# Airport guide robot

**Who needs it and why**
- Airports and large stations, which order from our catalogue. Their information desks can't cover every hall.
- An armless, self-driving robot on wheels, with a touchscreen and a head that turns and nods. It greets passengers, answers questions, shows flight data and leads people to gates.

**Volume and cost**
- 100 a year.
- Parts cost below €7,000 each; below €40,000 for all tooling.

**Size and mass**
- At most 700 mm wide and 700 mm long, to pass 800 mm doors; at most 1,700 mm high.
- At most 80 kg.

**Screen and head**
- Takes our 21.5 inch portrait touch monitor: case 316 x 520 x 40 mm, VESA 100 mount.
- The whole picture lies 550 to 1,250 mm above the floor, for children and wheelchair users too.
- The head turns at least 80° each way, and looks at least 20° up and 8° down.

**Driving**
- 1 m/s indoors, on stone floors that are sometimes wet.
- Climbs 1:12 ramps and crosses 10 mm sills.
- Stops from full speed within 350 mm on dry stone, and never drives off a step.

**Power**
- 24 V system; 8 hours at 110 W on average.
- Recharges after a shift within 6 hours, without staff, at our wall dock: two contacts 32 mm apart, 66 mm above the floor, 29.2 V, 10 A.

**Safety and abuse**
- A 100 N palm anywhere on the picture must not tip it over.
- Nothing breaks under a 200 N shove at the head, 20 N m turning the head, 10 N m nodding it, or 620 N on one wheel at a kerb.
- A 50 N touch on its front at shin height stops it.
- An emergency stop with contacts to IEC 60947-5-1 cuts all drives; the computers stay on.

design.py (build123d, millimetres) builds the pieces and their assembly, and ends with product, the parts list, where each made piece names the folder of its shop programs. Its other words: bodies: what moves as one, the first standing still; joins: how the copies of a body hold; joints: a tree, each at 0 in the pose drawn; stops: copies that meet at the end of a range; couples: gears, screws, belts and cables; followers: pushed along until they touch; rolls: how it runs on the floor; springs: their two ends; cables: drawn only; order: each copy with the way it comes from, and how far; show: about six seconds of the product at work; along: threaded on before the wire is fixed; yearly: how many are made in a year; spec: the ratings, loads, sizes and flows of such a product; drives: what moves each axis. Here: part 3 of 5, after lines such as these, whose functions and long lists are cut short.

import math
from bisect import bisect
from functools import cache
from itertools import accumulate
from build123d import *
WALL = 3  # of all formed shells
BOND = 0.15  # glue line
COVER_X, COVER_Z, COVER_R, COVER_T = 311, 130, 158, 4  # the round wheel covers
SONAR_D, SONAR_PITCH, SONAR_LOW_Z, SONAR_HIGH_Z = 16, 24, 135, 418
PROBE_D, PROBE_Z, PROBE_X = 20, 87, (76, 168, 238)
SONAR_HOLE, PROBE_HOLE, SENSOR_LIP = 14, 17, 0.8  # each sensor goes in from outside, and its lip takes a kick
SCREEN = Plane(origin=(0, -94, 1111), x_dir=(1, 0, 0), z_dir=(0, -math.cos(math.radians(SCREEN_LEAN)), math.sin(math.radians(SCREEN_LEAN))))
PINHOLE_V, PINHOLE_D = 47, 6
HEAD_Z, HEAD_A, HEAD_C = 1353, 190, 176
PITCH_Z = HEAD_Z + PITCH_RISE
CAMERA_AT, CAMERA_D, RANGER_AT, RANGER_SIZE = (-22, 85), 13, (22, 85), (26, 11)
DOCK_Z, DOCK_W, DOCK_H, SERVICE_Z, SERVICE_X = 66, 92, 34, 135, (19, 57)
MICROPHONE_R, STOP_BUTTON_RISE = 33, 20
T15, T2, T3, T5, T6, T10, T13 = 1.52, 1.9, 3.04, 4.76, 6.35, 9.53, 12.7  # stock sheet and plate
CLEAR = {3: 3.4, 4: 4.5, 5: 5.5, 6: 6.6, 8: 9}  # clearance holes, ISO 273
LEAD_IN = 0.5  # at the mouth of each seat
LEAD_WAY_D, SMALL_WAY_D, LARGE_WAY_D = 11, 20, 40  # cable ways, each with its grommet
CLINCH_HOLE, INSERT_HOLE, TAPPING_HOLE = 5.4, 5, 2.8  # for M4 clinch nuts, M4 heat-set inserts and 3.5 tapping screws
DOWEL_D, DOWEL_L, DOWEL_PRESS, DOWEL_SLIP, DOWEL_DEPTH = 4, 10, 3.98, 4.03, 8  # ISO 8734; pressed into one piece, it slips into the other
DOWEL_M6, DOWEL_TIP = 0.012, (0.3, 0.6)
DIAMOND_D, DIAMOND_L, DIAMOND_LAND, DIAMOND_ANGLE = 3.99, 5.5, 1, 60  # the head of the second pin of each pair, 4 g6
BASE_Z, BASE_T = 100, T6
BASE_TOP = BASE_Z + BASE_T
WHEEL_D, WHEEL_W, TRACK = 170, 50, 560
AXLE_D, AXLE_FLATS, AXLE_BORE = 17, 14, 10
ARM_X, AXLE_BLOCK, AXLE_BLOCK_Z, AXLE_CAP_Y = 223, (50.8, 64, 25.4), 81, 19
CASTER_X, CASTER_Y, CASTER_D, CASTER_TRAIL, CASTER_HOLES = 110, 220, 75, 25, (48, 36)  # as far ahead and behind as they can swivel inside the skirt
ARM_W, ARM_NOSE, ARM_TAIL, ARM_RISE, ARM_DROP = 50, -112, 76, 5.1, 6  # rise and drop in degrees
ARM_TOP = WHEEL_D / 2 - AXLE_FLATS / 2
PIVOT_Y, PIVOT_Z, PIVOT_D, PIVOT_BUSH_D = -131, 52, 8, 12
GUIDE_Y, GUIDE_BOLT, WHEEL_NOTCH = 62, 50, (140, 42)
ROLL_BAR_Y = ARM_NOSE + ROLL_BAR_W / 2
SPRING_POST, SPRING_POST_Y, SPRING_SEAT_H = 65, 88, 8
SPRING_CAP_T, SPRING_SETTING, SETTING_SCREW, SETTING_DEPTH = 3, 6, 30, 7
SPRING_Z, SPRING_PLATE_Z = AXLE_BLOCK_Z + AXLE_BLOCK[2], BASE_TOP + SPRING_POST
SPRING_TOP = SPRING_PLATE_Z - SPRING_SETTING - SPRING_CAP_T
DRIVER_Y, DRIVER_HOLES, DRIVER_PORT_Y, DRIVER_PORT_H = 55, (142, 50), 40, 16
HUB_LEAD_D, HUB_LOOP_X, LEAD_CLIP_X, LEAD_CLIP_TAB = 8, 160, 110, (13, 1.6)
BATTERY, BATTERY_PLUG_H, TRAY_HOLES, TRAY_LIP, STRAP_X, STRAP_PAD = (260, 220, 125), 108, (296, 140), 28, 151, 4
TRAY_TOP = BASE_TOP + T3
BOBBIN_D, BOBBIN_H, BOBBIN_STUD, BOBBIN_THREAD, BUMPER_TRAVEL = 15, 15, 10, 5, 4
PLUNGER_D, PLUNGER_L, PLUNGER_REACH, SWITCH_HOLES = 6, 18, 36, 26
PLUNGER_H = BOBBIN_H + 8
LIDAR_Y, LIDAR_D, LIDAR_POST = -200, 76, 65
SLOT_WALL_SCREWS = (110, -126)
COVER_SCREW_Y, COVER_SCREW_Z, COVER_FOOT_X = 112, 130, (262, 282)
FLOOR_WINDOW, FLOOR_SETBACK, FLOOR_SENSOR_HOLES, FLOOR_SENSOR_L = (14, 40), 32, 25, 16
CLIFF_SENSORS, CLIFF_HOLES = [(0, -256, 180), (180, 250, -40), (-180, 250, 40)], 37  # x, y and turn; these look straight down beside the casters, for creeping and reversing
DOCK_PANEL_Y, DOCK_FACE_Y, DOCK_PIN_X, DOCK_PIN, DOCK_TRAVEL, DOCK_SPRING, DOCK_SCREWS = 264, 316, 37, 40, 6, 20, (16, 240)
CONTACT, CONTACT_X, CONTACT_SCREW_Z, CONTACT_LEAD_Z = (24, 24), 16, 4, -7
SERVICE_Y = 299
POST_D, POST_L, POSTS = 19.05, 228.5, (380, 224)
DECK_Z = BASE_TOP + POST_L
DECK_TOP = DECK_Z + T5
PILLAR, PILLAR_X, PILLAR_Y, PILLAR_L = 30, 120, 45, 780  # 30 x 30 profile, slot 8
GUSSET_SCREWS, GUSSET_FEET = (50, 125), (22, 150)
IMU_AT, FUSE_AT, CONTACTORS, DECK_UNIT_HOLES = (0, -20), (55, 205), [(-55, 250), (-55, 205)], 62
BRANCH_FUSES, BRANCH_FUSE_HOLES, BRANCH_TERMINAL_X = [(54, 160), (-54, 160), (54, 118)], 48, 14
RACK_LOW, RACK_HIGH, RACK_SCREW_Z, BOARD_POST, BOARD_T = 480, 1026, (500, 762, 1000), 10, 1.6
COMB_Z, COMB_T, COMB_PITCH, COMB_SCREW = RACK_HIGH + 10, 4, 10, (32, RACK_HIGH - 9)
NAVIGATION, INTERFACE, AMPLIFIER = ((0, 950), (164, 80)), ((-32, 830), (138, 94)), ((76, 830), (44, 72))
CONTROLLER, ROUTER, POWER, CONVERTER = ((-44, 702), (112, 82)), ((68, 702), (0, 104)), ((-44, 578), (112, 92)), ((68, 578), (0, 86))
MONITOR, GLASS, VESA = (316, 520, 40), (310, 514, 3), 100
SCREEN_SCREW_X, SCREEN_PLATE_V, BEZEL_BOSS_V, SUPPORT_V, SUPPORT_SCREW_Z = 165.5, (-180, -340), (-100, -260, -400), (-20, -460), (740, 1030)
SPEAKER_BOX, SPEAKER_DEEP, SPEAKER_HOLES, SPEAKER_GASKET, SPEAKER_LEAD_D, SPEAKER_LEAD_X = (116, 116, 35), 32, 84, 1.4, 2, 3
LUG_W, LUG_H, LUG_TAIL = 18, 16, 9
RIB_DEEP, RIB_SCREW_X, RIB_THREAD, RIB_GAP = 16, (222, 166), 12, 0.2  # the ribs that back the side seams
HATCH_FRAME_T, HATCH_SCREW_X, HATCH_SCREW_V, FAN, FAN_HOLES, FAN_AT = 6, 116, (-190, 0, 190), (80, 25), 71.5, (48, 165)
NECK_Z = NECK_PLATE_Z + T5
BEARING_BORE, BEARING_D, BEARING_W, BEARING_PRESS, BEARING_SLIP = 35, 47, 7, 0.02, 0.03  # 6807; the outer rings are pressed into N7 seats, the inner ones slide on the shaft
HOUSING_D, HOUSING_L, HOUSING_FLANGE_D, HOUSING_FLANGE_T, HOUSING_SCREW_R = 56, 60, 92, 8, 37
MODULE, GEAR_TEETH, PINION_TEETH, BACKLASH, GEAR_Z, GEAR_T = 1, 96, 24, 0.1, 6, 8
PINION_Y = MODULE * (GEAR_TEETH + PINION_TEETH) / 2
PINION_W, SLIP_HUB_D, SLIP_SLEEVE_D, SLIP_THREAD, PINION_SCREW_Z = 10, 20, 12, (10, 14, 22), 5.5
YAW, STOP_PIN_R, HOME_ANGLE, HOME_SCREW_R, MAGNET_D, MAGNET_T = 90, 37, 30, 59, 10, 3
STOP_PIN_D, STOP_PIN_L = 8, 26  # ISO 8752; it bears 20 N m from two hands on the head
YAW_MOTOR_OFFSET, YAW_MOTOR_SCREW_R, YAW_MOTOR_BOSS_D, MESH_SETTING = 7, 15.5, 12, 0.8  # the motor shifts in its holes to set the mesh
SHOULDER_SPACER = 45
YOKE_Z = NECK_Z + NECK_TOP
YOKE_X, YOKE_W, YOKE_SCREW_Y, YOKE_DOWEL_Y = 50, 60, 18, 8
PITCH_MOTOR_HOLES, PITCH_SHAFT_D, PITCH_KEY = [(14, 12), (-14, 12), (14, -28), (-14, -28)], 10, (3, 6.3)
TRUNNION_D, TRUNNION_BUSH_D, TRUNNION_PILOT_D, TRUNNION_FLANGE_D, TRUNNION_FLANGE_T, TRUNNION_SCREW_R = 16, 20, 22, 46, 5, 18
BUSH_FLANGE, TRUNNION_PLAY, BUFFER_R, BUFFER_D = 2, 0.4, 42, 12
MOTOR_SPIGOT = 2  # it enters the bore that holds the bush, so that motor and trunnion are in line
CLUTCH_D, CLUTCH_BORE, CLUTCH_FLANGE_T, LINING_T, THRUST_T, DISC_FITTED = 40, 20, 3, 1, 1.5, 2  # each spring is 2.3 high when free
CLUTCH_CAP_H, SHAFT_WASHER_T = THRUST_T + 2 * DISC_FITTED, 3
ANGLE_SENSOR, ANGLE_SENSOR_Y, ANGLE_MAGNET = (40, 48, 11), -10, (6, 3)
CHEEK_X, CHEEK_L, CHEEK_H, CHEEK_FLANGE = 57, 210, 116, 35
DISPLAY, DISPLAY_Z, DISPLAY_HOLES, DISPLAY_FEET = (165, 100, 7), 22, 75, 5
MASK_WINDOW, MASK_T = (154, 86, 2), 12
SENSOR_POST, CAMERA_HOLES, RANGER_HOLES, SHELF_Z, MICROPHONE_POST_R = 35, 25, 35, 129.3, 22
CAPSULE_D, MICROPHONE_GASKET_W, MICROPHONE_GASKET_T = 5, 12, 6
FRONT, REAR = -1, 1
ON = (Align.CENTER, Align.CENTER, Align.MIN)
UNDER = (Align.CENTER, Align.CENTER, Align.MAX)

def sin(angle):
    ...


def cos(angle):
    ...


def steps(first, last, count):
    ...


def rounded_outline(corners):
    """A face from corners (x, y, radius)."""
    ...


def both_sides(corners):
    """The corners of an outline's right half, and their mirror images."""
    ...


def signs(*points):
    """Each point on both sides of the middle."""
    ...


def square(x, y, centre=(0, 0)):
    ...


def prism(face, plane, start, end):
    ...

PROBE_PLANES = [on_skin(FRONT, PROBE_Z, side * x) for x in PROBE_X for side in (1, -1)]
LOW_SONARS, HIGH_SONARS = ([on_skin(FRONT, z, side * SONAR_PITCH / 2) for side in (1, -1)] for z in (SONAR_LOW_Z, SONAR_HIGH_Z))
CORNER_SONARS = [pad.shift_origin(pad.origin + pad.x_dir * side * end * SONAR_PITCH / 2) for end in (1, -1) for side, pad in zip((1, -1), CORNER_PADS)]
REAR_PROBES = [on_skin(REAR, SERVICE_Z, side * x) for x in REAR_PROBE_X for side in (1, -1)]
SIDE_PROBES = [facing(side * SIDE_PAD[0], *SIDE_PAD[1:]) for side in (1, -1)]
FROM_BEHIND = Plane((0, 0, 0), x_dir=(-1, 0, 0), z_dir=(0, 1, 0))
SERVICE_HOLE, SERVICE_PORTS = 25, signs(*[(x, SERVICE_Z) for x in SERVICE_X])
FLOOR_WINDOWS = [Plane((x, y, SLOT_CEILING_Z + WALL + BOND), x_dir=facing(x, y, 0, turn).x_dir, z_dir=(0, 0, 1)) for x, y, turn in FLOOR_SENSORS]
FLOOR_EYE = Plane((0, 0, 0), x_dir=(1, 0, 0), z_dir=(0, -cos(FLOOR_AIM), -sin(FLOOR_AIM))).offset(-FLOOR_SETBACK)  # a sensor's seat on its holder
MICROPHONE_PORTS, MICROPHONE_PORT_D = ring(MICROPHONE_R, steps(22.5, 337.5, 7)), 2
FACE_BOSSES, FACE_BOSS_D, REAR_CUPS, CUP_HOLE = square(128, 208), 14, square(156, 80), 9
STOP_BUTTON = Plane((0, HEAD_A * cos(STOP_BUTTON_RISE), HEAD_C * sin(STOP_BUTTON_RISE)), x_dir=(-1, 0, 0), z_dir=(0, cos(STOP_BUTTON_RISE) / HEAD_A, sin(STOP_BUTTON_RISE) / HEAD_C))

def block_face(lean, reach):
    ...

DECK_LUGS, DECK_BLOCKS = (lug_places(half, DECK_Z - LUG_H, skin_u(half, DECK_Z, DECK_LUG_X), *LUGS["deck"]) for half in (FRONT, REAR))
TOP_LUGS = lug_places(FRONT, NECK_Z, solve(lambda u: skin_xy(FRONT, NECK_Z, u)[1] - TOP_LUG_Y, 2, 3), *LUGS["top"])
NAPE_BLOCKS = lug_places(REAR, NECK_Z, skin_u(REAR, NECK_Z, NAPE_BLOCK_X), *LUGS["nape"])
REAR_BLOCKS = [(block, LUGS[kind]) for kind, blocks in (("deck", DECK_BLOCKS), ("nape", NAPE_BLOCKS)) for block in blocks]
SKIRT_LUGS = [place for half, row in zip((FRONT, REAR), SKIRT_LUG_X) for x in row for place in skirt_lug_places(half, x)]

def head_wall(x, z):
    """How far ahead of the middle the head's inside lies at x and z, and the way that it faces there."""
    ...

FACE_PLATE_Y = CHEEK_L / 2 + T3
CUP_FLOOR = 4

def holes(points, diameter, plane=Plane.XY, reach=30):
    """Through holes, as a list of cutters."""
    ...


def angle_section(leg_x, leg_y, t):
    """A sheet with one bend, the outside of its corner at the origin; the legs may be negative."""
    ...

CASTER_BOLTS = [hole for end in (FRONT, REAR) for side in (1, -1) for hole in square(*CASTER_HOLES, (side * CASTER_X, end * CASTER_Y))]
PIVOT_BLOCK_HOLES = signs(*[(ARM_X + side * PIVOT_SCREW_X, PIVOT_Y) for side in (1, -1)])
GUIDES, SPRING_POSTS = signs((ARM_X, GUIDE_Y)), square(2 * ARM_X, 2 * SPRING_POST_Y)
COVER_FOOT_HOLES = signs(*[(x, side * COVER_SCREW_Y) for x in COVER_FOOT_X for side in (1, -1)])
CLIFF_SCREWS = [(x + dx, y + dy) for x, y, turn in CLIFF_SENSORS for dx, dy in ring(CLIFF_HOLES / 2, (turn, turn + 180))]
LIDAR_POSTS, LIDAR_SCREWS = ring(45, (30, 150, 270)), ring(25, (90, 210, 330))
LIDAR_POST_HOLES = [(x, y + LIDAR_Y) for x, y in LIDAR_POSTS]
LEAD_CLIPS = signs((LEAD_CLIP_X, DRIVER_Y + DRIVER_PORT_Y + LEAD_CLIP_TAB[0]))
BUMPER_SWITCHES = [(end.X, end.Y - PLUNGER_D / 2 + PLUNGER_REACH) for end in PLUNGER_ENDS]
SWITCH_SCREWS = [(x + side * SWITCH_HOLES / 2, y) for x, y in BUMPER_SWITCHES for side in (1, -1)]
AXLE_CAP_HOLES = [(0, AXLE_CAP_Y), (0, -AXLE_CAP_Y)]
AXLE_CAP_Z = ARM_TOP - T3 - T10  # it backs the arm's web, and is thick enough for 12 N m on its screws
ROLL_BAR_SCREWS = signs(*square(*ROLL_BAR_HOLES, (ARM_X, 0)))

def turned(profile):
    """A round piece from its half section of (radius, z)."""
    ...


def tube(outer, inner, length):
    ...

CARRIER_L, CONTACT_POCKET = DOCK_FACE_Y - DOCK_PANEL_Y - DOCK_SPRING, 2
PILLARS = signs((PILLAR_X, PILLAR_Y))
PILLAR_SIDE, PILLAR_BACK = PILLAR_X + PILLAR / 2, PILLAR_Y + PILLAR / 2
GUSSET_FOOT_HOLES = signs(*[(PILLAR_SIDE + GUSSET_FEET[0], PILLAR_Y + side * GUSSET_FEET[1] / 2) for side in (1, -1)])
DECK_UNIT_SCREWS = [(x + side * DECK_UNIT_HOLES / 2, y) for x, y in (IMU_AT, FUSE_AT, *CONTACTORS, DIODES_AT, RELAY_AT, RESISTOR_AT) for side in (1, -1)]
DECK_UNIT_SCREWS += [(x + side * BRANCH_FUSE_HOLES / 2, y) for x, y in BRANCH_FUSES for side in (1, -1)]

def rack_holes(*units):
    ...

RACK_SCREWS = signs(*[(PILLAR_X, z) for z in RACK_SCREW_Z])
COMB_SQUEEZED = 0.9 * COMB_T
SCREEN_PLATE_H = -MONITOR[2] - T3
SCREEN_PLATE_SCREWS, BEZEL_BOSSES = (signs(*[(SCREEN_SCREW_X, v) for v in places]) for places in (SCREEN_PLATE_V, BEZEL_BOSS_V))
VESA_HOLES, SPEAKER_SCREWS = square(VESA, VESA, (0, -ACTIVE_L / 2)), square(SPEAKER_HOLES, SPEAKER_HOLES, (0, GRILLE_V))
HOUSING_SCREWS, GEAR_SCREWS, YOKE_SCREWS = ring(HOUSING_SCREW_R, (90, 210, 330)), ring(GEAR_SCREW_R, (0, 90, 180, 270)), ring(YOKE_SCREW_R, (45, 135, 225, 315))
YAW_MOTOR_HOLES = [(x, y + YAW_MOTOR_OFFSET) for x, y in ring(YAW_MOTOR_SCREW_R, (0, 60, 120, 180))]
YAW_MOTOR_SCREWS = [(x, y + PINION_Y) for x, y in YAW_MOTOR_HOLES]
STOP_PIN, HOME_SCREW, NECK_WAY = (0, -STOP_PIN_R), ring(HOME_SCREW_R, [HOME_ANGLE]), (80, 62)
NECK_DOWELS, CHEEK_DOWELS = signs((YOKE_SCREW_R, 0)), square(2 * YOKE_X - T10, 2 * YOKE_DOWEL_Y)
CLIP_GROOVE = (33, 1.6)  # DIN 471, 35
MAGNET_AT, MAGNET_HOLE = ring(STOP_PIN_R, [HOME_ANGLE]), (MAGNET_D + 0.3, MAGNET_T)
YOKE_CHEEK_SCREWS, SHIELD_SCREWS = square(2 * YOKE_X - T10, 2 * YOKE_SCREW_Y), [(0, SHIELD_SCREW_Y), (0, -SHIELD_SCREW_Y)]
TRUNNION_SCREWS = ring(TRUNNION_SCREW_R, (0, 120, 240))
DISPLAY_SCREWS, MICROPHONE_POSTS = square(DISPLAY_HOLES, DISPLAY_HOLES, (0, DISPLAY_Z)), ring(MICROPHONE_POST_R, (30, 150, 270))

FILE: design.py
SENSOR_POSTS = [(x + side * spacing / 2, z) for (x, z), spacing in ((CAMERA_AT, CAMERA_HOLES), (RANGER_AT, RANGER_HOLES)) for side in (1, -1)]


def make_face_plate():
    wide = CHEEK_X + CHEEK_FLANGE
    with BuildPart() as plate:
        with BuildSketch(Plane.YZ):
            with Locations((-FACE_PLATE_Y, SHELF_Z)):
                add(angle_section(FACE_PLATE_Y + 30, -2 * SHELF_Z, T3))
        extrude(amount=wide, both=True)
        outline = both_sides([(73, -114, 8), (wide, -CHEEK_H / 2, 10), (wide, CHEEK_H / 2, 10), (73, 114, 8), (32, 114, 3), (32, SHELF_Z + 1, 0)])
        add(prism(rounded_outline(outline), Plane.XZ, -40, 120), mode=Mode.INTERSECT)
        front = Plane.XZ.offset(FACE_PLATE_Y)
        with BuildSketch(front):
            with Locations((0, DISPLAY_Z), (0, -68)):
                RectangleRounded(56, 50, 10)
        extrude(amount=-T3, mode=Mode.SUBTRACT)
        add(holes(FACE_BOSSES, CLEAR[4], front) + holes(REAR_CUPS, CLINCH_HOLE, front) + holes(DISPLAY_SCREWS, CLEAR[3], front) + holes(SENSOR_POSTS, 3, front), mode=Mode.SUBTRACT)
        add(holes([CAMERA_AT, RANGER_AT], LEAD_WAY_D, front), mode=Mode.SUBTRACT)
        add(holes(MICROPHONE_POSTS, 3, Plane.XY.offset(SHELF_Z)) + holes([(0, 0)], LEAD_WAY_D, Plane.XY.offset(SHELF_Z)), mode=Mode.SUBTRACT)
    return plate.part


def make_display_mask():
    with BuildPart() as mask:
        with BuildSketch():
            RectangleRounded(*DISPLAY[:2], 4)
            RectangleRounded(*MASK_WINDOW, mode=Mode.SUBTRACT)
        extrude(amount=MASK_T)
    return mask.part


def make_microphone_gasket():
    """Each hole is a duct from one microphone to its own port."""
    with BuildPart() as gasket:
        with BuildSketch():
            Circle(MICROPHONE_R + MICROPHONE_GASKET_W / 2)
            Circle(MICROPHONE_R - MICROPHONE_GASKET_W / 2, mode=Mode.SUBTRACT)
        extrude(amount=MICROPHONE_GASKET_T)  # the ball squeezes it to 4.4
        add(holes(MICROPHONE_PORTS, CAPSULE_D), mode=Mode.SUBTRACT)
    return gasket.part


# ================================================================ bought units
# The hub motor is built about the middle of its tyre, z pointing out of the robot.
AXLE_SHOULDER = ARM_X + AXLE_BLOCK[0] / 2 - TRACK / 2


def make_hub_stator():
    with BuildPart() as stator:
        # axle, collar, bearing journals, brake and wound stack
        add(turned([(0, -74), (AXLE_D / 2, -74), (AXLE_D / 2, AXLE_SHOULDER), (12.5, AXLE_SHOULDER), (12.5, -22.5), (10, -22.5), (10, -14.5), (34, -14.5), (34, -5), (42, -5), (42, -13), (58, -13),
                    (58, 13), (42, 13), (42, 2), (14, 2), (14, 14.5), (10, 14.5), (10, 19), (0, 19)]))
        with Locations(*[(0, side * (AXLE_FLATS / 2 + 5), AXLE_SHOULDER) for side in (1, -1)]):
            Box(AXLE_D, 10, 50, align=UNDER, mode=Mode.SUBTRACT)
        with Locations((0, 0, -20)):
            Cylinder(AXLE_BORE / 2, 60, align=UNDER, mode=Mode.SUBTRACT)
    return stator.part


def make_hub_rotor():
    return turned([(10.05, -22), (70, -22), (70, 22), (30, 22), (26, 24), (0, 24), (0, 19.5), (10.05, 19.5), (10.05, 14.6), (24, 14.6), (24, 17), (59, 17), (59, -17), (24, -17), (24, -14.6), (10.05, -14.6)])


def make_tyre():
    with BuildPart() as tyre:
        add(tube(WHEEL_D, 140, WHEEL_W))
        fillet(tyre.edges().filter_by(GeomType.CIRCLE).sort_by(SortBy.RADIUS)[-2:], 10)
    return tyre.part


# The caster is built about its swivel axis, on the floor.
def make_caster_plate():
    with BuildPart() as plate:
        with BuildSketch(Plane.XY.offset(BASE_Z)):
            RectangleRounded(CASTER_HOLES[0] + 16, CASTER_HOLES[1] + 16, 6)
        extrude(amount=-3)
        add(turned([(0, 97), (20, 97), (20, 90.1), (6, 90.1), (6, 83.9), (10, 83.9), (10, 81), (0, 81)]))
        add(holes(square(*CASTER_HOLES), CLEAR[6], Plane.XY.offset(BASE_Z)), mode=Mode.SUBTRACT)
    return plate.part


def make_caster_fork():
    leg = rounded_outline([(-14, 85, 0), (CASTER_TRAIL - 10, CASTER_D / 2 - 10, 6), (CASTER_TRAIL + 11, CASTER_D / 2 - 10, 6), (CASTER_TRAIL + 6, 68, 20), (14, 85, 0)])
    with BuildPart() as fork:
        with Locations((0, 0, 84)):
            add(tube(41, 12.1, 6))
        add([prism(leg, Plane.YZ, x, x + 2.5) for x in (-16, 13.5)])
        with Locations((0, CASTER_TRAIL, CASTER_D / 2)):
            Cylinder(4, 36, rotation=(0, 90, 0))
    return fork.part


def make_caster_wheel():
    r = CASTER_D / 2
    return turned([(4.05, -13.4), (10, -13.4), (10, -5), (r - 10, -5), (r - 10, -12), (r - 3, -12), (r, -8), (r, 8), (r - 3, 12), (r - 10, 12), (r - 10, 5), (10, 5), (10, 13.4), (4.05, 13.4)])


def flanged_unit(body, flange, screws, hole, blocks=()):
    """A cased unit on its mounting flange; blocks (x, y, z, length, width, height) are its sockets, terminals and fins."""
    with BuildPart() as unit:
        with BuildSketch():
            RectangleRounded(*flange[:2], 3)
        extrude(amount=flange[2])
        Box(*body, align=ON)
        for x, y, z, *size in blocks:
            with Locations((x, y, z)):
                Box(*size, align=ON)
        add(holes(screws, hole), mode=Mode.SUBTRACT)
    return unit.part


def make_wheel_driver():
    return flanged_unit((130, 97, 31), (150, 97, 2), square(*DRIVER_HOLES), CLEAR[4], [(0, DRIVER_PORT_Y, DRIVER_PORT_H - 8, 146, 14, 16), (0, 52, DRIVER_PORT_H - 8, 90, 10, 14)])


def make_lead_clip():
    """Built about its screw, on the face of its spacer."""
    reach, tab = LEAD_CLIP_TAB
    outside = DRIVER_PORT_H - BOARD_POST
    with BuildPart() as clip:
        with BuildSketch(Plane.YZ):
            with Locations((-5, 0)):
                Rectangle(reach + 5, tab, align=(Align.MIN, Align.MIN))
            with Locations((reach, outside)):
                Circle(outside)
                Circle(HUB_LEAD_D / 2, mode=Mode.SUBTRACT)
        extrude(amount=5, both=True)
        add(holes([(0, 0)], CLEAR[3]), mode=Mode.SUBTRACT)
    return clip.part


def make_bumper_bobbin():
    """The rubber with its lower end."""
    return turned([(0, BOBBIN_THREAD), (2, BOBBIN_THREAD), (2, 0), (BOBBIN_D / 2, 0), (BOBBIN_D / 2, BOBBIN_H - T15), (0, BOBBIN_H - T15)])


def make_bobbin_stud():
    return turned([(0, -T15), (BOBBIN_D / 2, -T15), (BOBBIN_D / 2, 0), (2, 0), (2, BOBBIN_STUD), (0, BOBBIN_STUD)])


def make_bumper_switch():
    """Built about its screws, its plunger pointing ahead."""
    nose = PLUNGER_REACH - 8
    with BuildPart() as switch:
        add(flanged_unit((16, 14, 30), (SWITCH_HOLES + 10, 14, 3), signs((SWITCH_HOLES / 2, 0)), CLEAR[4], [(0, -nose / 2, 0, 16, nose, 30)]))
        with Locations(Plane((0, -nose, PLUNGER_H), z_dir=(0, -1, 0))):
            Hole(PLUNGER_D / 2 + 0.05, PLUNGER_L - 2)
    return switch.part


def make_bumper_plunger():
    """Built about its tip."""
    with BuildPart() as plunger:
        with Locations((0, 0, -PLUNGER_D / 2)):
            Cylinder(PLUNGER_D / 2, PLUNGER_L - PLUNGER_D / 2, align=UNDER)
            Sphere(PLUNGER_D / 2, arc_size1=0, align=ON)
    return plunger.part


def make_battery():
    with BuildPart() as battery:
        Box(*BATTERY, align=ON)
        fillet(battery.edges().filter_by(Axis.Z), 8)
        with Locations(*[(x, BATTERY[1] / 2, BATTERY_PLUG_H - 8) for x in (100, 56, -20)]):  # charge port, outlet, and signals with the auxiliary outlet
            Box(36, 20, 16, align=ON)
    return battery.part


def make_lidar():
    with BuildPart() as lidar:
        add(turned([(0, 0), (LIDAR_D / 2, 0), (LIDAR_D / 2, 18), (34, 18), (34, 20), (36, 20), (35, 41), (32, 44), (0, 44)]))
        with Locations(*LIDAR_SCREWS):
            Cylinder(1.5, 7, align=ON, mode=Mode.SUBTRACT)
    return lidar.part


def make_cliff_sensor():
    return flanged_unit((29, 13, 13), (44.5, 8, 1.5), signs((CLIFF_HOLES / 2, 0)), 3.2)


SENSOR_PLAY = 0.1


def make_floor_sensor():
    """Built about its mounting face, the lens pointing down."""
    with BuildPart() as sensor:
        add(flanged_unit((14, 14, FLOOR_SENSOR_L), (FLOOR_SENSOR_HOLES + 9, 16, 2), signs((FLOOR_SENSOR_HOLES / 2, 0)), 3.9))
        Cylinder(4.5, 4, align=UNDER)
    return sensor.part


PROBE_L, SONAR_L = 26, 20


def lipped_sensor(lip, hole, length):
    r = hole / 2 - SENSOR_PLAY
    return turned([(0, SENSOR_LIP), (lip / 2 - 0.6, SENSOR_LIP), (lip / 2, 0.3), (lip / 2, SENSOR_PLAY), (r, SENSOR_PLAY), (r, 6 - length), (5, 6 - length), (5, -length), (0, -length)])


def make_sonar():
    return lipped_sensor(SONAR_D, SONAR_HOLE, SONAR_L)


def make_probe():
    return lipped_sensor(PROBE_D, PROBE_HOLE, PROBE_L)


def make_dock_receiver():
    return lipped_sensor(PROBE_D, PROBE_HOLE, PROBE_L)


def make_inertial_unit():
    return flanged_unit((48, 44, 22), (72, 30, 3), signs((DECK_UNIT_HOLES / 2, 0)), CLEAR[4], [(0, 24, 6, 14, 8, 10)])


def make_main_fuse():
    return flanged_unit((50, 26, 24), (72, 20, 3), signs((DECK_UNIT_HOLES / 2, 0)), CLEAR[4], [(x, 0, 24, 10, 10, 6) for x in (-15, 15)])


def make_branch_fuse():
    return flanged_unit((36, 16, 24), (60, 14, 3), signs((BRANCH_FUSE_HOLES / 2, 0)), CLEAR[4], [(x, 0, 24, 7, 7, 6) for x, in signs([BRANCH_TERMINAL_X])])


def make_contactor():
    return flanged_unit((48, 42, 48), (72, 24, 3), signs((DECK_UNIT_HOLES / 2, 0)), CLEAR[4], [(x, 0, 48, 10, 10, 8) for x in (-13, 13)])


def make_safety_relay():
    return flanged_unit((46, 40, 66), (72, 24, 3), signs((DECK_UNIT_HOLES / 2, 0)), CLEAR[4], [(0, y, 66, 40, 8, 6) for y in (-12, 12)])


def make_precharge_resistor():
    return flanged_unit((48, 16, 16), (72, 20, 3), signs((DECK_UNIT_HOLES / 2, 0)), CLEAR[4], [(x, 0, 16, 4, 4, 5) for x in (-18, 18)])


def make_charge_diodes():
    return flanged_unit((50, 36, 20), (72, 24, 3), signs((DECK_UNIT_HOLES / 2, 0)), CLEAR[4], [(x, 0, 20, 12, 16, 6) for x in (-16, 0, 16)])


def make_navigation_computer():
    return flanged_unit((150, 110, 36), (176, 100, 2), square(*NAVIGATION[1]), CLEAR[3], [(x, 14, 36, 3, 82, 9) for x in steps(-70, 70, 14)] + [(x, -42, 36, 16, 13, 3) for x in steps(-50, 50, 4)])


def make_interface_computer():
    return flanged_unit((40, 40, 14), (146, 102, BOARD_T), square(*INTERFACE[1]), 3.2, [(-64, y, 0, 18, 15, 15) for y in (-24, 0, 24)] + [(x, 45, 0, 16, 12, 9) for x in (-30, 0, 30)] + [(0, -45, 0, 90, 12, 9)])


def make_amplifier():
    return flanged_unit((26, 26, 16), (52, 80, BOARD_T), square(*AMPLIFIER[1]), 3.2, [(0, y, 0, 26, 10, 11) for y in (-35, 35)])


def make_router():
    return flanged_unit((70, 92, 26), (30, 114, 2), rack_holes(((0, 0), ROUTER[1])), CLEAR[3])


def make_converter():
    return flanged_unit((74, 74, 24), (24, 96, 2), rack_holes(((0, 0), CONVERTER[1])), CLEAR[3], [(x, -10, 24, 3, 54, 8) for x in steps(-32, 32, 8)] + [(0, 28, 24, 62, 10, 8)])


def make_fan():
    side, deep = FAN
    with BuildPart() as fan:
        with BuildSketch():
            RectangleRounded(side, side, 4)
            Circle(38, mode=Mode.SUBTRACT)
            Circle(16)
        extrude(amount=deep)
        with PolarLocations(27, 4, 45):
            Box(24, 3, 3, align=ON)
        with Locations((0, 0, 14)), PolarLocations(25.5, 7):
            Box(21, 18, 1, rotation=(45, 0, 0))
        add(holes(square(FAN_HOLES, FAN_HOLES), 4.3), mode=Mode.SUBTRACT)
    return fan.part


def make_monitor_case():
    with BuildPart() as case:
        Box(*MONITOR, align=UNDER)
        Box(GLASS[0] + 3, GLASS[1] + 3, GLASS[2], align=UNDER, mode=Mode.SUBTRACT)
        with Locations(*[(x, y, -MONITOR[2]) for x, y in square(VESA, VESA)]):
            Cylinder(2, 10, align=ON, mode=Mode.SUBTRACT)  # VESA 100
    return case.part


def make_touch_glass():
    with BuildPart() as glass:
        Box(*GLASS, align=UNDER)
    return glass.part


def make_speaker():
    with BuildPart() as speaker:
        with BuildSketch():
            RectangleRounded(104, 104, 10)
        extrude(amount=2)
        add(turned([(0, 0), (46, 0), (46, -4), (28, -20), (32, -20), (32, -SPEAKER_DEEP), (0, -SPEAKER_DEEP)]))
        add(turned([(0, 2), (44, 2), (13, -14), (0, -10)]), mode=Mode.SUBTRACT)
        add(holes(square(SPEAKER_HOLES, SPEAKER_HOLES), 4), mode=Mode.SUBTRACT)
    return speaker.part


def make_pinhole_microphone():
    return turned([(0, 1.5), (PINHOLE_D / 2 - 0.1, 1.5), (PINHOLE_D / 2 - 0.1, -BOND), (5, -BOND), (5, -5), (0, -5)])


def make_bearing_inner_ring():
    r = BEARING_BORE / 2
    return turned([(r, 0.3), (r + 0.3, 0), (19.4, 0), (19.4, BEARING_W), (r + 0.3, BEARING_W), (r, BEARING_W - 0.3)])


def make_bearing_outer_ring():
    r = BEARING_D / 2
    return turned([(19.45, 0.3), (21.7, 0.3), (21.7, 0), (r - 0.3, 0), (r, 0.3), (r, BEARING_W - 0.3), (r - 0.3, BEARING_W), (21.7, BEARING_W), (21.7, BEARING_W - 0.3), (19.45, BEARING_W - 0.3)])


def make_circlip():
    with BuildPart() as clip:
        add(tube(39.5, CLIP_GROOVE[0], 1.5))
        with Locations((18, 0, 0)):
            Box(8, 4, 4, mode=Mode.SUBTRACT)
    return clip.part


def make_yaw_motor():
    """Built about its output shaft, on its mounting face."""
    with BuildPart() as motor:
        with Locations((0, YAW_MOTOR_OFFSET, 0)):
            add(turned([(0, 0), (18.5, 0), (18.5, -27), (16.5, -27), (16.5, -58), (17.5, -58), (17.5, -72), (0, -72)]))
        Cylinder(YAW_MOTOR_BOSS_D / 2, 6, align=ON)
        with Locations((0, 0, 6)):
            Hole(3.02, 16)
        with Locations(*YAW_MOTOR_HOLES):
            Hole(1.5, 6)
    return motor.part


def make_yaw_motor_shaft():
    with BuildPart() as shaft:
        with Locations((0, 0, -10)):
            Cylinder(3, 37, align=ON)
        with Locations((3.5, 0, 12)):
            Box(2, 6, 15, align=ON, mode=Mode.SUBTRACT)
    return shaft.part


def make_slip_hub():
    """Built about the lining that the pinion lies on."""
    d, first, last = SLIP_THREAD
    with BuildPart() as hub:
        add(turned([(3.01, -3.2), (SLIP_HUB_D / 2, -3.2), (SLIP_HUB_D / 2, 0), (SLIP_SLEEVE_D / 2, 0), (SLIP_SLEEVE_D / 2, PINION_W + 1), (d / 2, PINION_W + 1), (d / 2, last), (3.01, last)]))
        with Locations(Plane((SLIP_SLEEVE_D / 2, 0, PINION_SCREW_Z), z_dir=(1, 0, 0))):
            Hole(1.5, SLIP_SLEEVE_D / 2)
    return hub.part


def make_slip_nut():
    d, first, last = SLIP_THREAD
    with BuildPart() as nut:
        with Locations((0, 0, PINION_W)):
            add(tube(SLIP_HUB_D, SLIP_SLEEVE_D + 0.1, first - PINION_W))
        with Locations((0, 0, first)):
            add(hex_nut(d, 17, 5))
    return nut.part


def make_home_switch():
    with BuildPart() as switch:
        with Locations((STOP_PIN_R - 6, 0, 0)):
            Box(34, 10, 4, align=(Align.MIN, Align.CENTER, Align.MIN))
        add(holes([(HOME_SCREW_R, 0)], 3.2), mode=Mode.SUBTRACT)
    return switch.part


def make_pitch_motor():
    """Built about its output shaft, on its mounting face."""
    with BuildPart() as motor:
        with Locations((0, -9, 0)):
            Box(40, 58, 34, align=UNDER)
        with Locations((4, -38 - 36, -17)):
            Cylinder(15.5, 72, rotation=(90, 0, 0))
        add(turned([(0, 0), (TRUNNION_BUSH_D / 2 - 0.01, 0), (TRUNNION_BUSH_D / 2 - 0.01, MOTOR_SPIGOT - 0.4), (TRUNNION_BUSH_D / 2 - 0.4, MOTOR_SPIGOT), (0, MOTOR_SPIGOT)]))
        with Locations((0, 0, MOTOR_SPIGOT)):
            Hole(PITCH_SHAFT_D / 2 + 1.02, 20 + MOTOR_SPIGOT)
        with Locations(*PITCH_MOTOR_HOLES):
            Hole(2, 9)
    return motor.part


def make_angle_sensor():
    """Built about the pitch axis, on its mounting face; its spigot centres it in the bore that holds the bush."""
    with BuildPart() as sensor:
        with BuildSketch():
            with Locations((0, ANGLE_SENSOR_Y)):
                RectangleRounded(*ANGLE_SENSOR[:2], 5)
        extrude(amount=-ANGLE_SENSOR[2])
        Cylinder(TRUNNION_BUSH_D / 2 - 0.1, MOTOR_SPIGOT, align=ON)
        chamfer(sensor.edges().sort_by(Axis.Z)[-1], LEAD_IN)
        with Locations(*PITCH_MOTOR_HOLES[2:]):
            Hole(2, 9)
    return sensor.part


def make_angle_magnet():
    """Magnetised across its diameter."""
    with BuildPart() as magnet:
        Cylinder(ANGLE_MAGNET[0] / 2, ANGLE_MAGNET[1], align=ON)
    return magnet.part


PITCH_SHAFT_L = 27  # it ends inside the clutch cap, so that its screw clamps


def make_pitch_motor_shaft():
    with BuildPart() as shaft:
        with Locations((0, 0, -20)):
            Cylinder(PITCH_SHAFT_D / 2, 20 + PITCH_SHAFT_L, align=ON)
            Cylinder(PITCH_SHAFT_D / 2 + 1, 21 + MOTOR_SPIGOT, align=ON)  # the shoulder that the trunnion is drawn against
        chamfer(shaft.edges().sort_by(Axis.Z)[-1], 0.4)
        with Locations((0, 0, PITCH_SHAFT_L)):
            Hole(2, 12)
        with Locations((3, 0, 4.5)):
            Box(PITCH_KEY[1] - 3, PITCH_KEY[0], 22, align=(Align.MIN, Align.CENTER, Align.MIN))
    return shaft.part


def make_disc_spring():
    """DIN 2093, C 40, as fitted."""
    return turned([(10.2, DISC_FITTED - 1), (CLUTCH_D / 2, 0), (CLUTCH_D / 2, 1), (10.2, DISC_FITTED)])


def make_clutch_lining():
    return tube(CLUTCH_D, CLUTCH_BORE + 0.3, LINING_T)


def make_thrust_washer():
    return tube(CLUTCH_D + 2, CLUTCH_BORE + 0.3, THRUST_T)


def make_collar_sleeve():
    return tube(8, 4.3, SHOULDER_SPACER)


def make_stop_washer():
    return tube(18, 7.7, 4)  # stretched over its bolt


def make_buffer():
    return tube(BUFFER_D, STOP_PIN_D - 0.3, 12)  # stretched over its pin


def make_eye_display():
    with BuildPart() as display:
        with Locations((0, 0, DISPLAY_FEET)):
            Box(*DISPLAY, align=ON)
        Box(44, 36, DISPLAY_FEET, align=ON)
        with Locations(*square(DISPLAY_HOLES, DISPLAY_HOLES)):
            Cylinder(3.5, DISPLAY_FEET, align=ON)
            Cylinder(1.5, 7, align=ON, mode=Mode.SUBTRACT)
    return display.part


def make_camera():
    with BuildPart() as camera:
        add(flanged_unit((14, 14, 7), (CAMERA_HOLES + 8, 16, BOARD_T), signs((CAMERA_HOLES / 2, 0)), 3.2))
        add(turned([(0, 7), (CAMERA_D / 2 - 0.4, 7), (CAMERA_D / 2 - 0.4, 18), (4, 18), (3, 17), (0, 17.5)]))
    return camera.part


def make_ranger():
    with BuildPart() as ranger:
        add(flanged_unit((RANGER_SIZE[0] - 2, RANGER_SIZE[1] - 1.5, 18), (RANGER_HOLES + 8, 14, BOARD_T), signs((RANGER_HOLES / 2, 0)), 3.2))
        with Locations(*signs((6, 0, 18))):
            Hole(2.5, 1)
    return ranger.part


def make_microphone_ring():
    with BuildPart() as board:
        Cylinder(MICROPHONE_R + MICROPHONE_GASKET_W / 2, BOARD_T, align=ON)
        with Locations((0, 0), *MICROPHONE_PORTS):
            Cylinder(CAPSULE_D / 2, BOARD_T + 3, align=ON)
        add(holes(MICROPHONE_POSTS, 3.2), mode=Mode.SUBTRACT)
    return board.part


def make_stop_switch():
    return turned([(0, 12), (11, 12), (11, 6), (15, 6), (15, 0.9), (11, 0.9), (11, -16), (10, -16), (10, -42), (0, -42)])


def make_stop_mushroom():
    return turned([(0, 12), (20, 12), (20, 16), (16, 20), (8, 22), (0, 22.5)])


def make_stop_gasket():
    return tube(30, 22.1, 1.7)


def make_power_switch():
    return turned([(0, 7), (7, 7), (7, 6), (11, 6), (11, 0), (9.5, 0), (9.5, -14), (8, -14), (8, -30), (0, -30)])


def make_reset_button():
    return turned([(0, 5), (7, 5), (7, 6), (11, 6), (11, 0), (9.5, 0), (9.5, -14), (8, -14), (8, -30), (0, -30)])


def make_release_switch():
    with BuildPart() as switch:
        add(turned([(0, 6), (11, 6), (11, 0), (9.5, 0), (9.5, -14), (8, -14), (8, -30), (0, -30)]))
        with Locations((0, 0, 6)):
            Box(2, 8, 6, align=UNDER, mode=Mode.SUBTRACT)  # for its key
    return switch.part


def make_charge_socket():
    return turned([(0, 1), (7.5, 1), (7.5, 8), (11, 8), (11, 0), (9.5, 0), (9.5, -14), (7, -14), (7, -22), (0, -22)])


# ================================================================ standard parts
def with_socket(profile, top, flats, depth):
    with BuildPart() as screw:
        add(turned(profile))
        with BuildSketch(Plane.XY.offset(top)):
            RegularPolygon(flats / 2, 6, major_radius=False)
        extrude(amount=-depth, mode=Mode.SUBTRACT)
    return screw.part


def shank(d, length):
    return [(d / 2, 0.12 * d - length), (0.38 * d, -length), (0, -length)]


def cap_screw(d, length):  # ISO 4762
    head, key = {4: (7, 3), 5: (8.5, 4), 6: (10, 5), 8: (13, 6)}[d]
    return with_socket([(0, d), (head / 2, d), (head / 2, 0), (d / 2, 0), *shank(d, length)], d, key, 0.55 * d)


def button_screw(d, length):  # ISO 7380
    head, key = {3: (5.7, 2), 4: (7.6, 2.5), 6: (10.5, 4)}[d]
    return with_socket([(0, 0.55 * d), (0.42 * d, 0.55 * d), (0.45 * head, 0.22 * d), (head / 2, 0.08 * d), (head / 2, 0), (d / 2, 0), *shank(d, length)], 0.55 * d, key, 0.35 * d)


def countersunk_screw(d, length):  # ISO 10642
    return with_socket([(0, 0), (1.12 * d, 0), (d / 2, -0.62 * d), *shank(d, length)], 0, {3: 2, 4: 2.5}[d], 0.4 * d)


def set_screw(d, length):  # ISO 4026
    return with_socket([(0, 0), (d / 2, 0), *shank(d, length)], 0, d / 2, 0.4 * d)


SHOULDER_THREAD = {6: (5, 9.5), 8: (6, 11)}  # ISO 7379: the thread and its length, by the shoulder's diameter


def shoulder_screw(d, length):
    thread, tail = SHOULDER_THREAD[d]
    head, high = {6: (10, 4.5), 8: (13, 5.5)}[d]
    return with_socket([(0, high), (head / 2, high), (head / 2, 0), (d / 2 - 0.01, 0), (d / 2 - 0.01, -length), (thread / 2, -length), *shank(thread, length + tail)], high, d / 2, 3)


def tapping_screw(d, length):
    return turned([(0, 2.9), (2.25, 2.9), (3.3, 1.7), (3.3, 0), (d / 2, 0), (d / 2, 2.8 - length), (0.35, -length), (0, -length)])


def hex_nut(d, flats, height, collar=0):
    with BuildPart() as nut:
        with BuildSketch():
            RegularPolygon(flats / 2, 6, major_radius=False)
        extrude(amount=height)
        if collar:
            Cylinder(0.46 * flats, height + collar, align=ON)
        add(holes([(0, 0)], d), mode=Mode.SUBTRACT)
    return nut.part


STUD, SPACER_FLATS = 6, {3: 5.5, 4: 7, 5: 8}


def standoff(d, length, stud=True):
    """A hexagon spacer with a thread above, and a stud or another thread below."""
    with BuildPart() as post:
        with BuildSketch():
            RegularPolygon(SPACER_FLATS[d] / 2, 6, major_radius=False)
        extrude(amount=length)
        Cylinder(d / 2, STUD if stud else 2.4 * d, align=UNDER if stud else ON, mode=Mode.ADD if stud else Mode.SUBTRACT)
        with Locations((0, 0, length)):
            Hole(d / 2, 2.4 * d)
    return post.part


def insert(d, length):
    return turned([(d / 2, 0), (d / 2 + 0.5, 0), (d / 2 + 0.5, -length), (d / 2, -length)])


def clinch_nut():
    return turned([(2, 2), (3.95, 2), (3.95, 0), (CLINCH_HOLE / 2, 0), (CLINCH_HOLE / 2, -0.9), (2, -0.9)])


def slot_nut():
    """For a slot of 8; z = 0 is the face of the profile, and the slot runs along y. Its sprung ball presses on the slot's floor, so it stays where it is put."""
    with BuildPart() as nut:
        with BuildSketch(Plane.XZ.offset(-3)):
            Polygon(*both_sides([(3.9, -0.6), (3.9, -2.2), (7.8, -2.2), (7.8, -4.7), (5.5, -7)]), align=None)
        extrude(amount=11, both=True)
        with Locations((0, 9, -7)):
            Sphere(2)
        add(holes([(0, 0)], 6), mode=Mode.SUBTRACT)
    return nut.part


def spring_pin(d, length):
    """ISO 8752, drawn as driven in; free, it is 0.5 to 0.8 larger than its drilled hole."""
    r, bore = d / 2, d / 2 - 1.5
    with BuildPart() as pin:
        add(turned([(bore, 0), (r - 0.5, 0), (r, 1.5), (r, length - 1.5), (r - 0.5, length), (bore, length)]))
        Box(d, 0.5, length, align=(Align.MIN, Align.CENTER, Align.MIN), mode=Mode.SUBTRACT)
    return pin.part


def dowel(d, length):
    r, (taper, tip) = (d + DOWEL_M6) / 2, DOWEL_TIP
    return turned([(0, 0), (r - taper, 0), (r, tip), (r, length - tip), (r - taper, length), (0, length)])


def make_diamond_pin():
    """A dowel's shank under a head that four flats relieve; its two lands face along x."""
    shank, head, root, (taper, tip) = (DOWEL_D + DOWEL_M6) / 2, DIAMOND_D / 2, DOWEL_L - DIAMOND_L, DOWEL_TIP
    slope = math.tan(math.radians(DIAMOND_ANGLE / 2))
    waist = DIAMOND_LAND / 2 + slope * math.sqrt(head ** 2 - (DIAMOND_LAND / 2) ** 2)
    with BuildPart() as pin:
        add(turned([(0, 0), (shank - taper, 0), (shank, tip), (shank, root), (head, root), (head, DOWEL_L - tip), (head - taper, DOWEL_L), (0, DOWEL_L)]))
        with BuildSketch(Plane.XY.offset(root)):
            Circle(DOWEL_D)
            Polygon(*both_sides([(0, -waist), (waist / slope, 0), (0, waist)]), align=None, mode=Mode.SUBTRACT)
        extrude(amount=DIAMOND_L, mode=Mode.SUBTRACT)
    return pin.part


def make_home_magnet():
    """Countersunk for M3, its face on z = 0."""
    return turned([(3.4, 0), (MAGNET_D / 2, 0), (MAGNET_D / 2, -MAGNET_T), (CLEAR[3] / 2, -MAGNET_T), (CLEAR[3] / 2, -1.7)])


# ================================================================ where the pieces stand; the robot's left is +x
X, Y, Z = Vector(1, 0, 0), Vector(0, 1, 0), Vector(0, 0, 1)
SIDES = {"left": 1, "right": -1}
FLIP = Rot(180, 0, 0)
HEAD = Pos(0, 0, HEAD_Z)


def on(plane, points=((0, 0),), height=0):
    """Places on a plane, facing as it does."""
    return [plane.location * Pos(x, y, height) for x, y in points]


def under(plane, points=((0, 0),), height=0):
    return [place * FLIP for place in on(plane, points, height)]


def each(function, planes, *sizes):
    return [place for plane in planes for place in function(plane, *sizes)]


def sideways(x, y, z):
    """A left and a right plane that face outward, their own y up."""
    return [Plane((side * x, y, z), x_dir=side * Y, z_dir=side * X) for side in (1, -1)]


def both_ways(place):
    return [place, Pos(0, 2 * place.position.Y, 0) * Rot(0, 0, 180) * place]

FLOOR, NECK = Plane.XY, Plane.XY.offset(NECK_Z)
HUBS = sideways(TRACK / 2, 0, WHEEL_D / 2)
CASTERS = [Vector(side * CASTER_X, end * CASTER_Y, 0) for end in (FRONT, REAR) for side in (1, -1)]
CASTER_AXLES = [at + Vector(0, CASTER_TRAIL, CASTER_D / 2) for at in CASTERS]
PIVOTS = [Plane((side * ARM_X, PIVOT_Y, PIVOT_Z), z_dir=side * X) for side in (1, -1)]
ARMS = signs((ARM_X, 0))
AXLE_CAP_SCREWS = signs(*[(ARM_X, y) for _, y in AXLE_CAP_HOLES])
STRAP_SCREWS = signs((STRAP_X, 0))
ROLL_BAR, DRIVER = Plane((0, ROLL_BAR_Y, ARM_TOP), x_dir=X, z_dir=Z), Plane((0, DRIVER_Y, BASE_Z), x_dir=-X, z_dir=-Z)
PLUNGERS = [Plane((x, y - PLUNGER_REACH, BASE_TOP + PLUNGER_H), x_dir=X, z_dir=-Y) for x, y in BUMPER_SWITCHES]
LIDAR_Z = BASE_TOP + LIDAR_POST + T3
CLIFFS = [Plane((x, y, BASE_Z), x_dir=(cos(turn), sin(turn), 0), z_dir=-Z) for x, y, turn in CLIFF_SENSORS]
FLOOR_EYES = [Plane(window.location * FLOOR_EYE.location * FLIP) for window in FLOOR_WINDOWS]
COVERS, COVER_SCREWS = sideways(COVER_X + BOND, 0, COVER_Z), signs((COVER_SCREW_Y, COVER_SCREW_Z - COVER_Z))
CARRIER = Plane((0, DOCK_PANEL_Y + DOCK_SPRING, DOCK_Z), x_dir=-X, z_dir=Y)
DOCK_PINS, CONTACT_SCREWS, CONTACT_H = signs((DOCK_PIN_X, 0)), signs((CONTACT_X, CONTACT_SCREW_Z)), CARRIER_L - CONTACT_POCKET
SERVICE = FROM_BEHIND.offset(SERVICE_Y)
PILLAR_FACES, RACK = sideways(PILLAR_SIDE, PILLAR_Y, 0), FROM_BEHIND.offset(PILLAR_BACK + T5)
GUSSET_BOLTS, SUPPORT_BOLTS = [(0, DECK_TOP + z) for z in GUSSET_SCREWS], [(0, z) for z in SUPPORT_SCREW_Z]
BOARD_HOLES = rack_holes(INTERFACE, AMPLIFIER, CONTROLLER, POWER)
SPEAKER_H = SPEAKER_BOX[2] - MONITOR[2] + SPEAKER_GASKET
PINION = Plane((0, PINION_Y, NECK_Z + GEAR_Z - 1), x_dir=(cos(180 / PINION_TEETH), sin(180 / PINION_TEETH), 0), z_dir=Z)
BEARINGS = on(NECK, height=-BEARING_W) + on(NECK, height=-HOUSING_L)
YOKE_CHEEKS = sideways(YOKE_X - T10, 0, PITCH_Z)
HEAD_CHEEKS = [Plane((side * CHEEK_X, 0, PITCH_Z), x_dir=Y, z_dir=side * X) for side in (1, -1)]
FACE, NAPE, SHELF = Plane((0, -FACE_PLATE_Y, HEAD_Z), x_dir=X, z_dir=-Y), Plane((0, CHEEK_L / 2, HEAD_Z), x_dir=X, z_dir=Y), Plane.XY.offset(HEAD_Z + SHELF_Z)
STOP = Plane(HEAD * STOP_BUTTON.location)
SONARS, PROBES = LOW_SONARS + CORNER_SONARS + HIGH_SONARS, PROBE_PLANES + SIDE_PROBES + REAR_PROBES
RIB = Plane.XZ.offset(-T13 / 2).location
CLUTCH = HEAD_CHEEKS[0].offset(T3)
HATCH_H = -WALL - BOND


def stalks(plane, spots):
    """Each stalk turned so that its slanted end suits the ball."""
    return [Plane((x, plane.origin.Y, HEAD_Z + z), x_dir=(head_wall(x, z)[1].X, 0, head_wall(x, z)[1].Z), z_dir=plane.z_dir).location for x, z in spots]


# What each fixing holds, its kind and its seats. Each goes in from its own +z.
FIXINGS = {
    "axle caps": ("Cap screw M8x30", under(FLOOR, AXLE_CAP_SCREWS, AXLE_CAP_Z)),
    "casters": ("Button screw M6x10", under(FLOOR, CASTER_BOLTS, BASE_Z - 3)),
    "pivots": ("Pivot bolt", each(on, PIVOTS, [(0, 0)], ARM_W / 2)),
    "pivot nuts": ("Lock nut M6", each(under, PIVOTS, [(0, 0)], -ARM_W / 2)),
    "pivot blocks": ("Cap screw M6x16", on(FLOOR, PIVOT_BLOCK_HOLES, BASE_TOP)),
    "guides": ("Guide bolt", under(FLOOR, GUIDES, BASE_Z - GUIDE_BOLT)),
    "lower seats": ("Button screw M6x16", on(FLOOR, ARMS, SPRING_Z + SPRING_SEAT_H)),
    "roll bar": ("Button screw M6x25", on(ROLL_BAR, ROLL_BAR_SCREWS, T10)),
    "roll bar nuts": ("Lock nut M6", under(ROLL_BAR, ROLL_BAR_SCREWS, -T3)),
    "setting screws": ("Cap screw M6x30", on(FLOOR, ARMS, SPRING_TOP + SPRING_CAP_T - SETTING_DEPTH + SETTING_SCREW)),
    "setting nuts": ("Nut M6", on(FLOOR, ARMS, SPRING_PLATE_Z + T6)),
    "spring posts": ("Spacer M5x65", on(FLOOR, SPRING_POSTS, BASE_TOP)),
    "spring post feet": ("Cap screw M5x16", under(FLOOR, SPRING_POSTS, BASE_Z)),
    "spring plates": ("Cap screw M5x16", on(FLOOR, SPRING_POSTS, SPRING_PLATE_Z + T6)),
    "wheel driver": ("Button screw M4x8", on(DRIVER, square(*DRIVER_HOLES), 2)),
    "clip posts": ("Spacer M3x10", under(FLOOR, LEAD_CLIPS, BASE_Z)),
    "lead clips": ("Button screw M3x8", under(FLOOR, LEAD_CLIPS, BASE_Z - BOARD_POST - LEAD_CLIP_TAB[1])),
    "bumper switches": ("Button screw M4x8", on(FLOOR, SWITCH_SCREWS, BASE_TOP + 3)),
    "cliff sensors": ("Button screw M3x6", under(FLOOR, CLIFF_SCREWS, BASE_Z - 1.5)),
    "floor sensors": ("Tapping screw", each(on, FLOOR_EYES, signs((FLOOR_SENSOR_HOLES / 2, 0)), 2)),
    "lidar posts": ("Spacer M3x65", on(FLOOR, LIDAR_POST_HOLES, BASE_TOP)),
    "lidar": ("Button screw M3x8", under(FLOOR, [(x, y + LIDAR_Y) for x, y in LIDAR_SCREWS], LIDAR_Z - T3)),
    "lidar plate": ("Button screw M3x8", on(FLOOR, LIDAR_POST_HOLES, LIDAR_Z)),
    "slot wall": ("Button screw M4x8", on(FLOOR, signs(SLOT_WALL_SCREWS), BASE_TOP + T15)),
    "cover brackets": ("Button screw M4x8", on(FLOOR, COVER_FOOT_HOLES, BASE_TOP + T3)),
    "cover nuts": ("Clinch nut M4", each(under, COVERS, COVER_SCREWS, -T3)),
    "contact inserts": ("Insert M3x6", on(CARRIER, CONTACT_SCREWS, CONTACT_H)),
    "contacts": ("Countersunk screw M3x8", on(CARRIER, CONTACT_SCREWS, CONTACT_H + T3)),
    "dock guides": ("Dock bolt", on(CARRIER, DOCK_PINS, DOCK_PIN - DOCK_SPRING)),
    "dock guide nuts": ("Lock nut M5", under(CARRIER, DOCK_PINS, -DOCK_SPRING - T3)),
    "service nuts": ("Panel nut M19", under(SERVICE, SERVICE_PORTS, -T2)),
    "dock bracket": ("Cap screw M5x20", on(FLOOR, signs(DOCK_SCREWS), BASE_TOP + T3 + T2)),
    "dock bracket nuts": ("Lock nut M5", under(FLOOR, signs(DOCK_SCREWS), BASE_Z)),
    "strap nuts": ("Clinch nut M4", under(FLOOR, STRAP_SCREWS, TRAY_TOP - T3)),
    "tray": ("Cap screw M5x12", on(FLOOR, square(*TRAY_HOLES), TRAY_TOP)),
    "strap": ("Button screw M4x8", on(FLOOR, STRAP_SCREWS, TRAY_TOP + T2)),
    "post feet": ("Cap screw M6x16", under(FLOOR, square(*POSTS), BASE_Z)),
    "pillar feet": ("Cap screw M8x25", under(FLOOR, PILLARS, DECK_Z)),
    "gusset slots": ("Slot nut", each(on, PILLAR_FACES, GUSSET_BOLTS)),
    "support slots": ("Slot nut", each(on, PILLAR_FACES, SUPPORT_BOLTS)),
    "rack slots": ("Slot nut", on(RACK, RACK_SCREWS, -T5)),
    "gussets": ("Button screw M6x10", each(on, PILLAR_FACES, GUSSET_BOLTS, T3)),
    "gusset feet": ("Button screw M6x16", on(FLOOR, GUSSET_FOOT_HOLES, DECK_TOP + T3)),
    "gusset nuts": ("Lock nut M6", under(FLOOR, GUSSET_FOOT_HOLES, DECK_Z)),
    "deck units": ("Button screw M4x8", on(FLOOR, DECK_UNIT_SCREWS, DECK_TOP + 3)),
    "deck": ("Cap screw M6x16", on(FLOOR, square(*POSTS), DECK_TOP)),
    "rack": ("Button screw M6x12", on(RACK, RACK_SCREWS)),
    "comb washers": ("Wide washer", on(RACK, signs(COMB_SCREW), COMB_SQUEEZED)),
    "comb": ("Button screw M4x10", on(RACK, signs(COMB_SCREW), COMB_SQUEEZED + 1)),
    "cased units": ("Button screw M3x8", on(RACK, rack_holes(NAVIGATION, ROUTER, CONVERTER), 2)),
    "board posts": ("Spacer M3x10", on(RACK, BOARD_HOLES)),
    "boards": ("Button screw M3x6", on(RACK, BOARD_HOLES, BOARD_POST + BOARD_T)),
    "housing": ("Button screw M4x12", on(NECK, HOUSING_SCREWS)),
    "yaw stop": ("Stop pin", on(NECK, [STOP_PIN], -T5 - HOUSING_FLANGE_T)),
    "home switch": ("Button screw M3x8", on(NECK, HOME_SCREW, 4)),
    "yaw motor": ("Button screw M3x8", on(NECK, YAW_MOTOR_SCREWS)),
    "slip hub": ("Set screw M3x3", [PINION.location * Pos(5.5, 0, PINION_SCREW_Z) * Rot(0, 90, 0)]),
    "gear": ("Button screw M3x16", under(NECK, GEAR_SCREWS, GEAR_Z)),
    "magnet": ("Countersunk screw M3x8", under(NECK, MAGNET_AT, GEAR_Z)),
    "neck plate": ("Cap screw M8x25", on(NECK, PILLARS)),
    "ribs": ("Cap screw M5x12", under(FLOOR, signs((RIB_SCREW_X[0], 0)), DECK_Z) + on(NECK, signs((RIB_SCREW_X[1], 0)))),
    "support nuts": ("Clinch nut M4", under(SCREEN, SCREEN_PLATE_SCREWS, SCREEN_PLATE_H - T2)),
    "supports": ("Button screw M6x10", each(on, PILLAR_FACES, SUPPORT_BOLTS, T2)),
    "monitor": ("Button screw M4x10", under(SCREEN, VESA_HOLES, SCREEN_PLATE_H)),
    "speaker box": ("Tapping screw", under(SCREEN, SPEAKER_SCREWS, SCREEN_PLATE_H)),
    "speaker": ("Tapping screw", on(SCREEN, SPEAKER_SCREWS, SPEAKER_H + 2)),
    "screen plate": ("Button screw M4x8", on(SCREEN, SCREEN_PLATE_SCREWS, -MONITOR[2])),
    "yoke dowels": ("Dowel", on(FLOOR, CHEEK_DOWELS[::2], YOKE_Z) + under(FLOOR, NECK_DOWELS[:1], YOKE_Z + T5)),
    "yoke diamonds": ("Diamond pin", on(FLOOR, CHEEK_DOWELS[1::2], YOKE_Z) + [place * Rot(0, 0, 90) for place in under(FLOOR, NECK_DOWELS[1:], YOKE_Z + T5)]),
    "yoke cheeks": ("Button screw M4x12", under(FLOOR, YOKE_CHEEK_SCREWS, YOKE_Z)),
    "shield": ("Tapping screw", on(FLOOR, SHIELD_SCREWS, YOKE_Z + T5)),
    "yoke": ("Button screw M4x12", on(FLOOR, YOKE_SCREWS, YOKE_Z + T5)),
    "pitch motor": ("Button screw M4x16", on(YOKE_CHEEKS[0], PITCH_MOTOR_HOLES, T10)),
    "angle sensor": ("Button screw M4x16", on(YOKE_CHEEKS[1], PITCH_MOTOR_HOLES[2:], T10)),
    "pitch stops": ("Stop pin", each(on, YOKE_CHEEKS, [(0, -BUFFER_R)], 0.5)),
    "buffers": ("Buffer", each(on, YOKE_CHEEKS, [(0, -BUFFER_R)], T10)),
    "trunnion nuts": ("Clinch nut M4", under(HEAD_CHEEKS[1], TRUNNION_SCREWS)),
    "cup nuts": ("Clinch nut M4", under(NAPE, REAR_CUPS, -T3)),
    "trunnion": ("Button screw M4x12", on(HEAD_CHEEKS[1], TRUNNION_SCREWS, T3 + TRUNNION_FLANGE_T)),
    "shaft washer": ("Shaft washer", on(CLUTCH, height=CLUTCH_CAP_H + T3)),
    "shaft end": ("Button screw M4x12", on(CLUTCH, height=CLUTCH_CAP_H + T3 + SHAFT_WASHER_T)),
    "face plate nuts": ("Clinch nut M4", on(FACE, REAR_CUPS)),
    "eye display": ("Button screw M3x8", under(FACE, DISPLAY_SCREWS, -T3)),
    "sensor posts": ("Spacer M3x35", on(FACE, SENSOR_POSTS) + on(SHELF, MICROPHONE_POSTS)),
    "head sensors": ("Button screw M3x6", on(FACE, SENSOR_POSTS, SENSOR_POST + BOARD_T) + on(SHELF, MICROPHONE_POSTS, SENSOR_POST + BOARD_T)),
    "face plate": ("Button screw M4x10", under(FACE, REAR_CUPS, -2 * T3)),
    "face inserts": ("Insert M4x8", under(FACE, FACE_BOSSES)),
    "face shell": ("Button screw M4x10", under(FACE, FACE_BOSSES, -T3)),
    "stop nut": ("Panel nut M22", under(STOP, height=-WALL - 0.75)),
    "rear head shell": ("Button screw M4x10", on(NAPE, REAR_CUPS, CUP_FLOOR)),
    "skirt inserts": ("Insert M4x8", each(under, SKIRT_LUGS[:4], [(0, 0)], BOBBIN_H) + each(under, SKIRT_LUGS[4:])),
    "bobbins": ("Button screw M4x10", each(under, SKIRT_LUGS[:4], [(0, 0)], -BASE_T)),
    "rear skirt": ("Button screw M4x12", each(under, SKIRT_LUGS[4:], [(0, 0)], -BASE_T)),
    "shell inserts": ("Insert M4x8", each(on, DECK_LUGS, [(0, 0)], LUG_H) + each(under, TOP_LUGS)),
    "front shell": ("Button screw M4x12", each(on, DECK_LUGS, [(0, 0)], LUG_H + T5) + each(under, TOP_LUGS, [(0, 0)], -T5)),
    "block inserts": ("Insert M4x8", each(on, DECK_BLOCKS, [(0, 0)], LUG_H) + each(under, NAPE_BLOCKS)),
    "block faces": ("Insert M4x8", [block.location * block_face(*sizes).location for block, sizes in REAR_BLOCKS]),
    "blocks": ("Button screw M4x12", each(on, DECK_BLOCKS, [(0, 0)], LUG_H + T5) + each(under, NAPE_BLOCKS, [(0, 0)], -T5)),
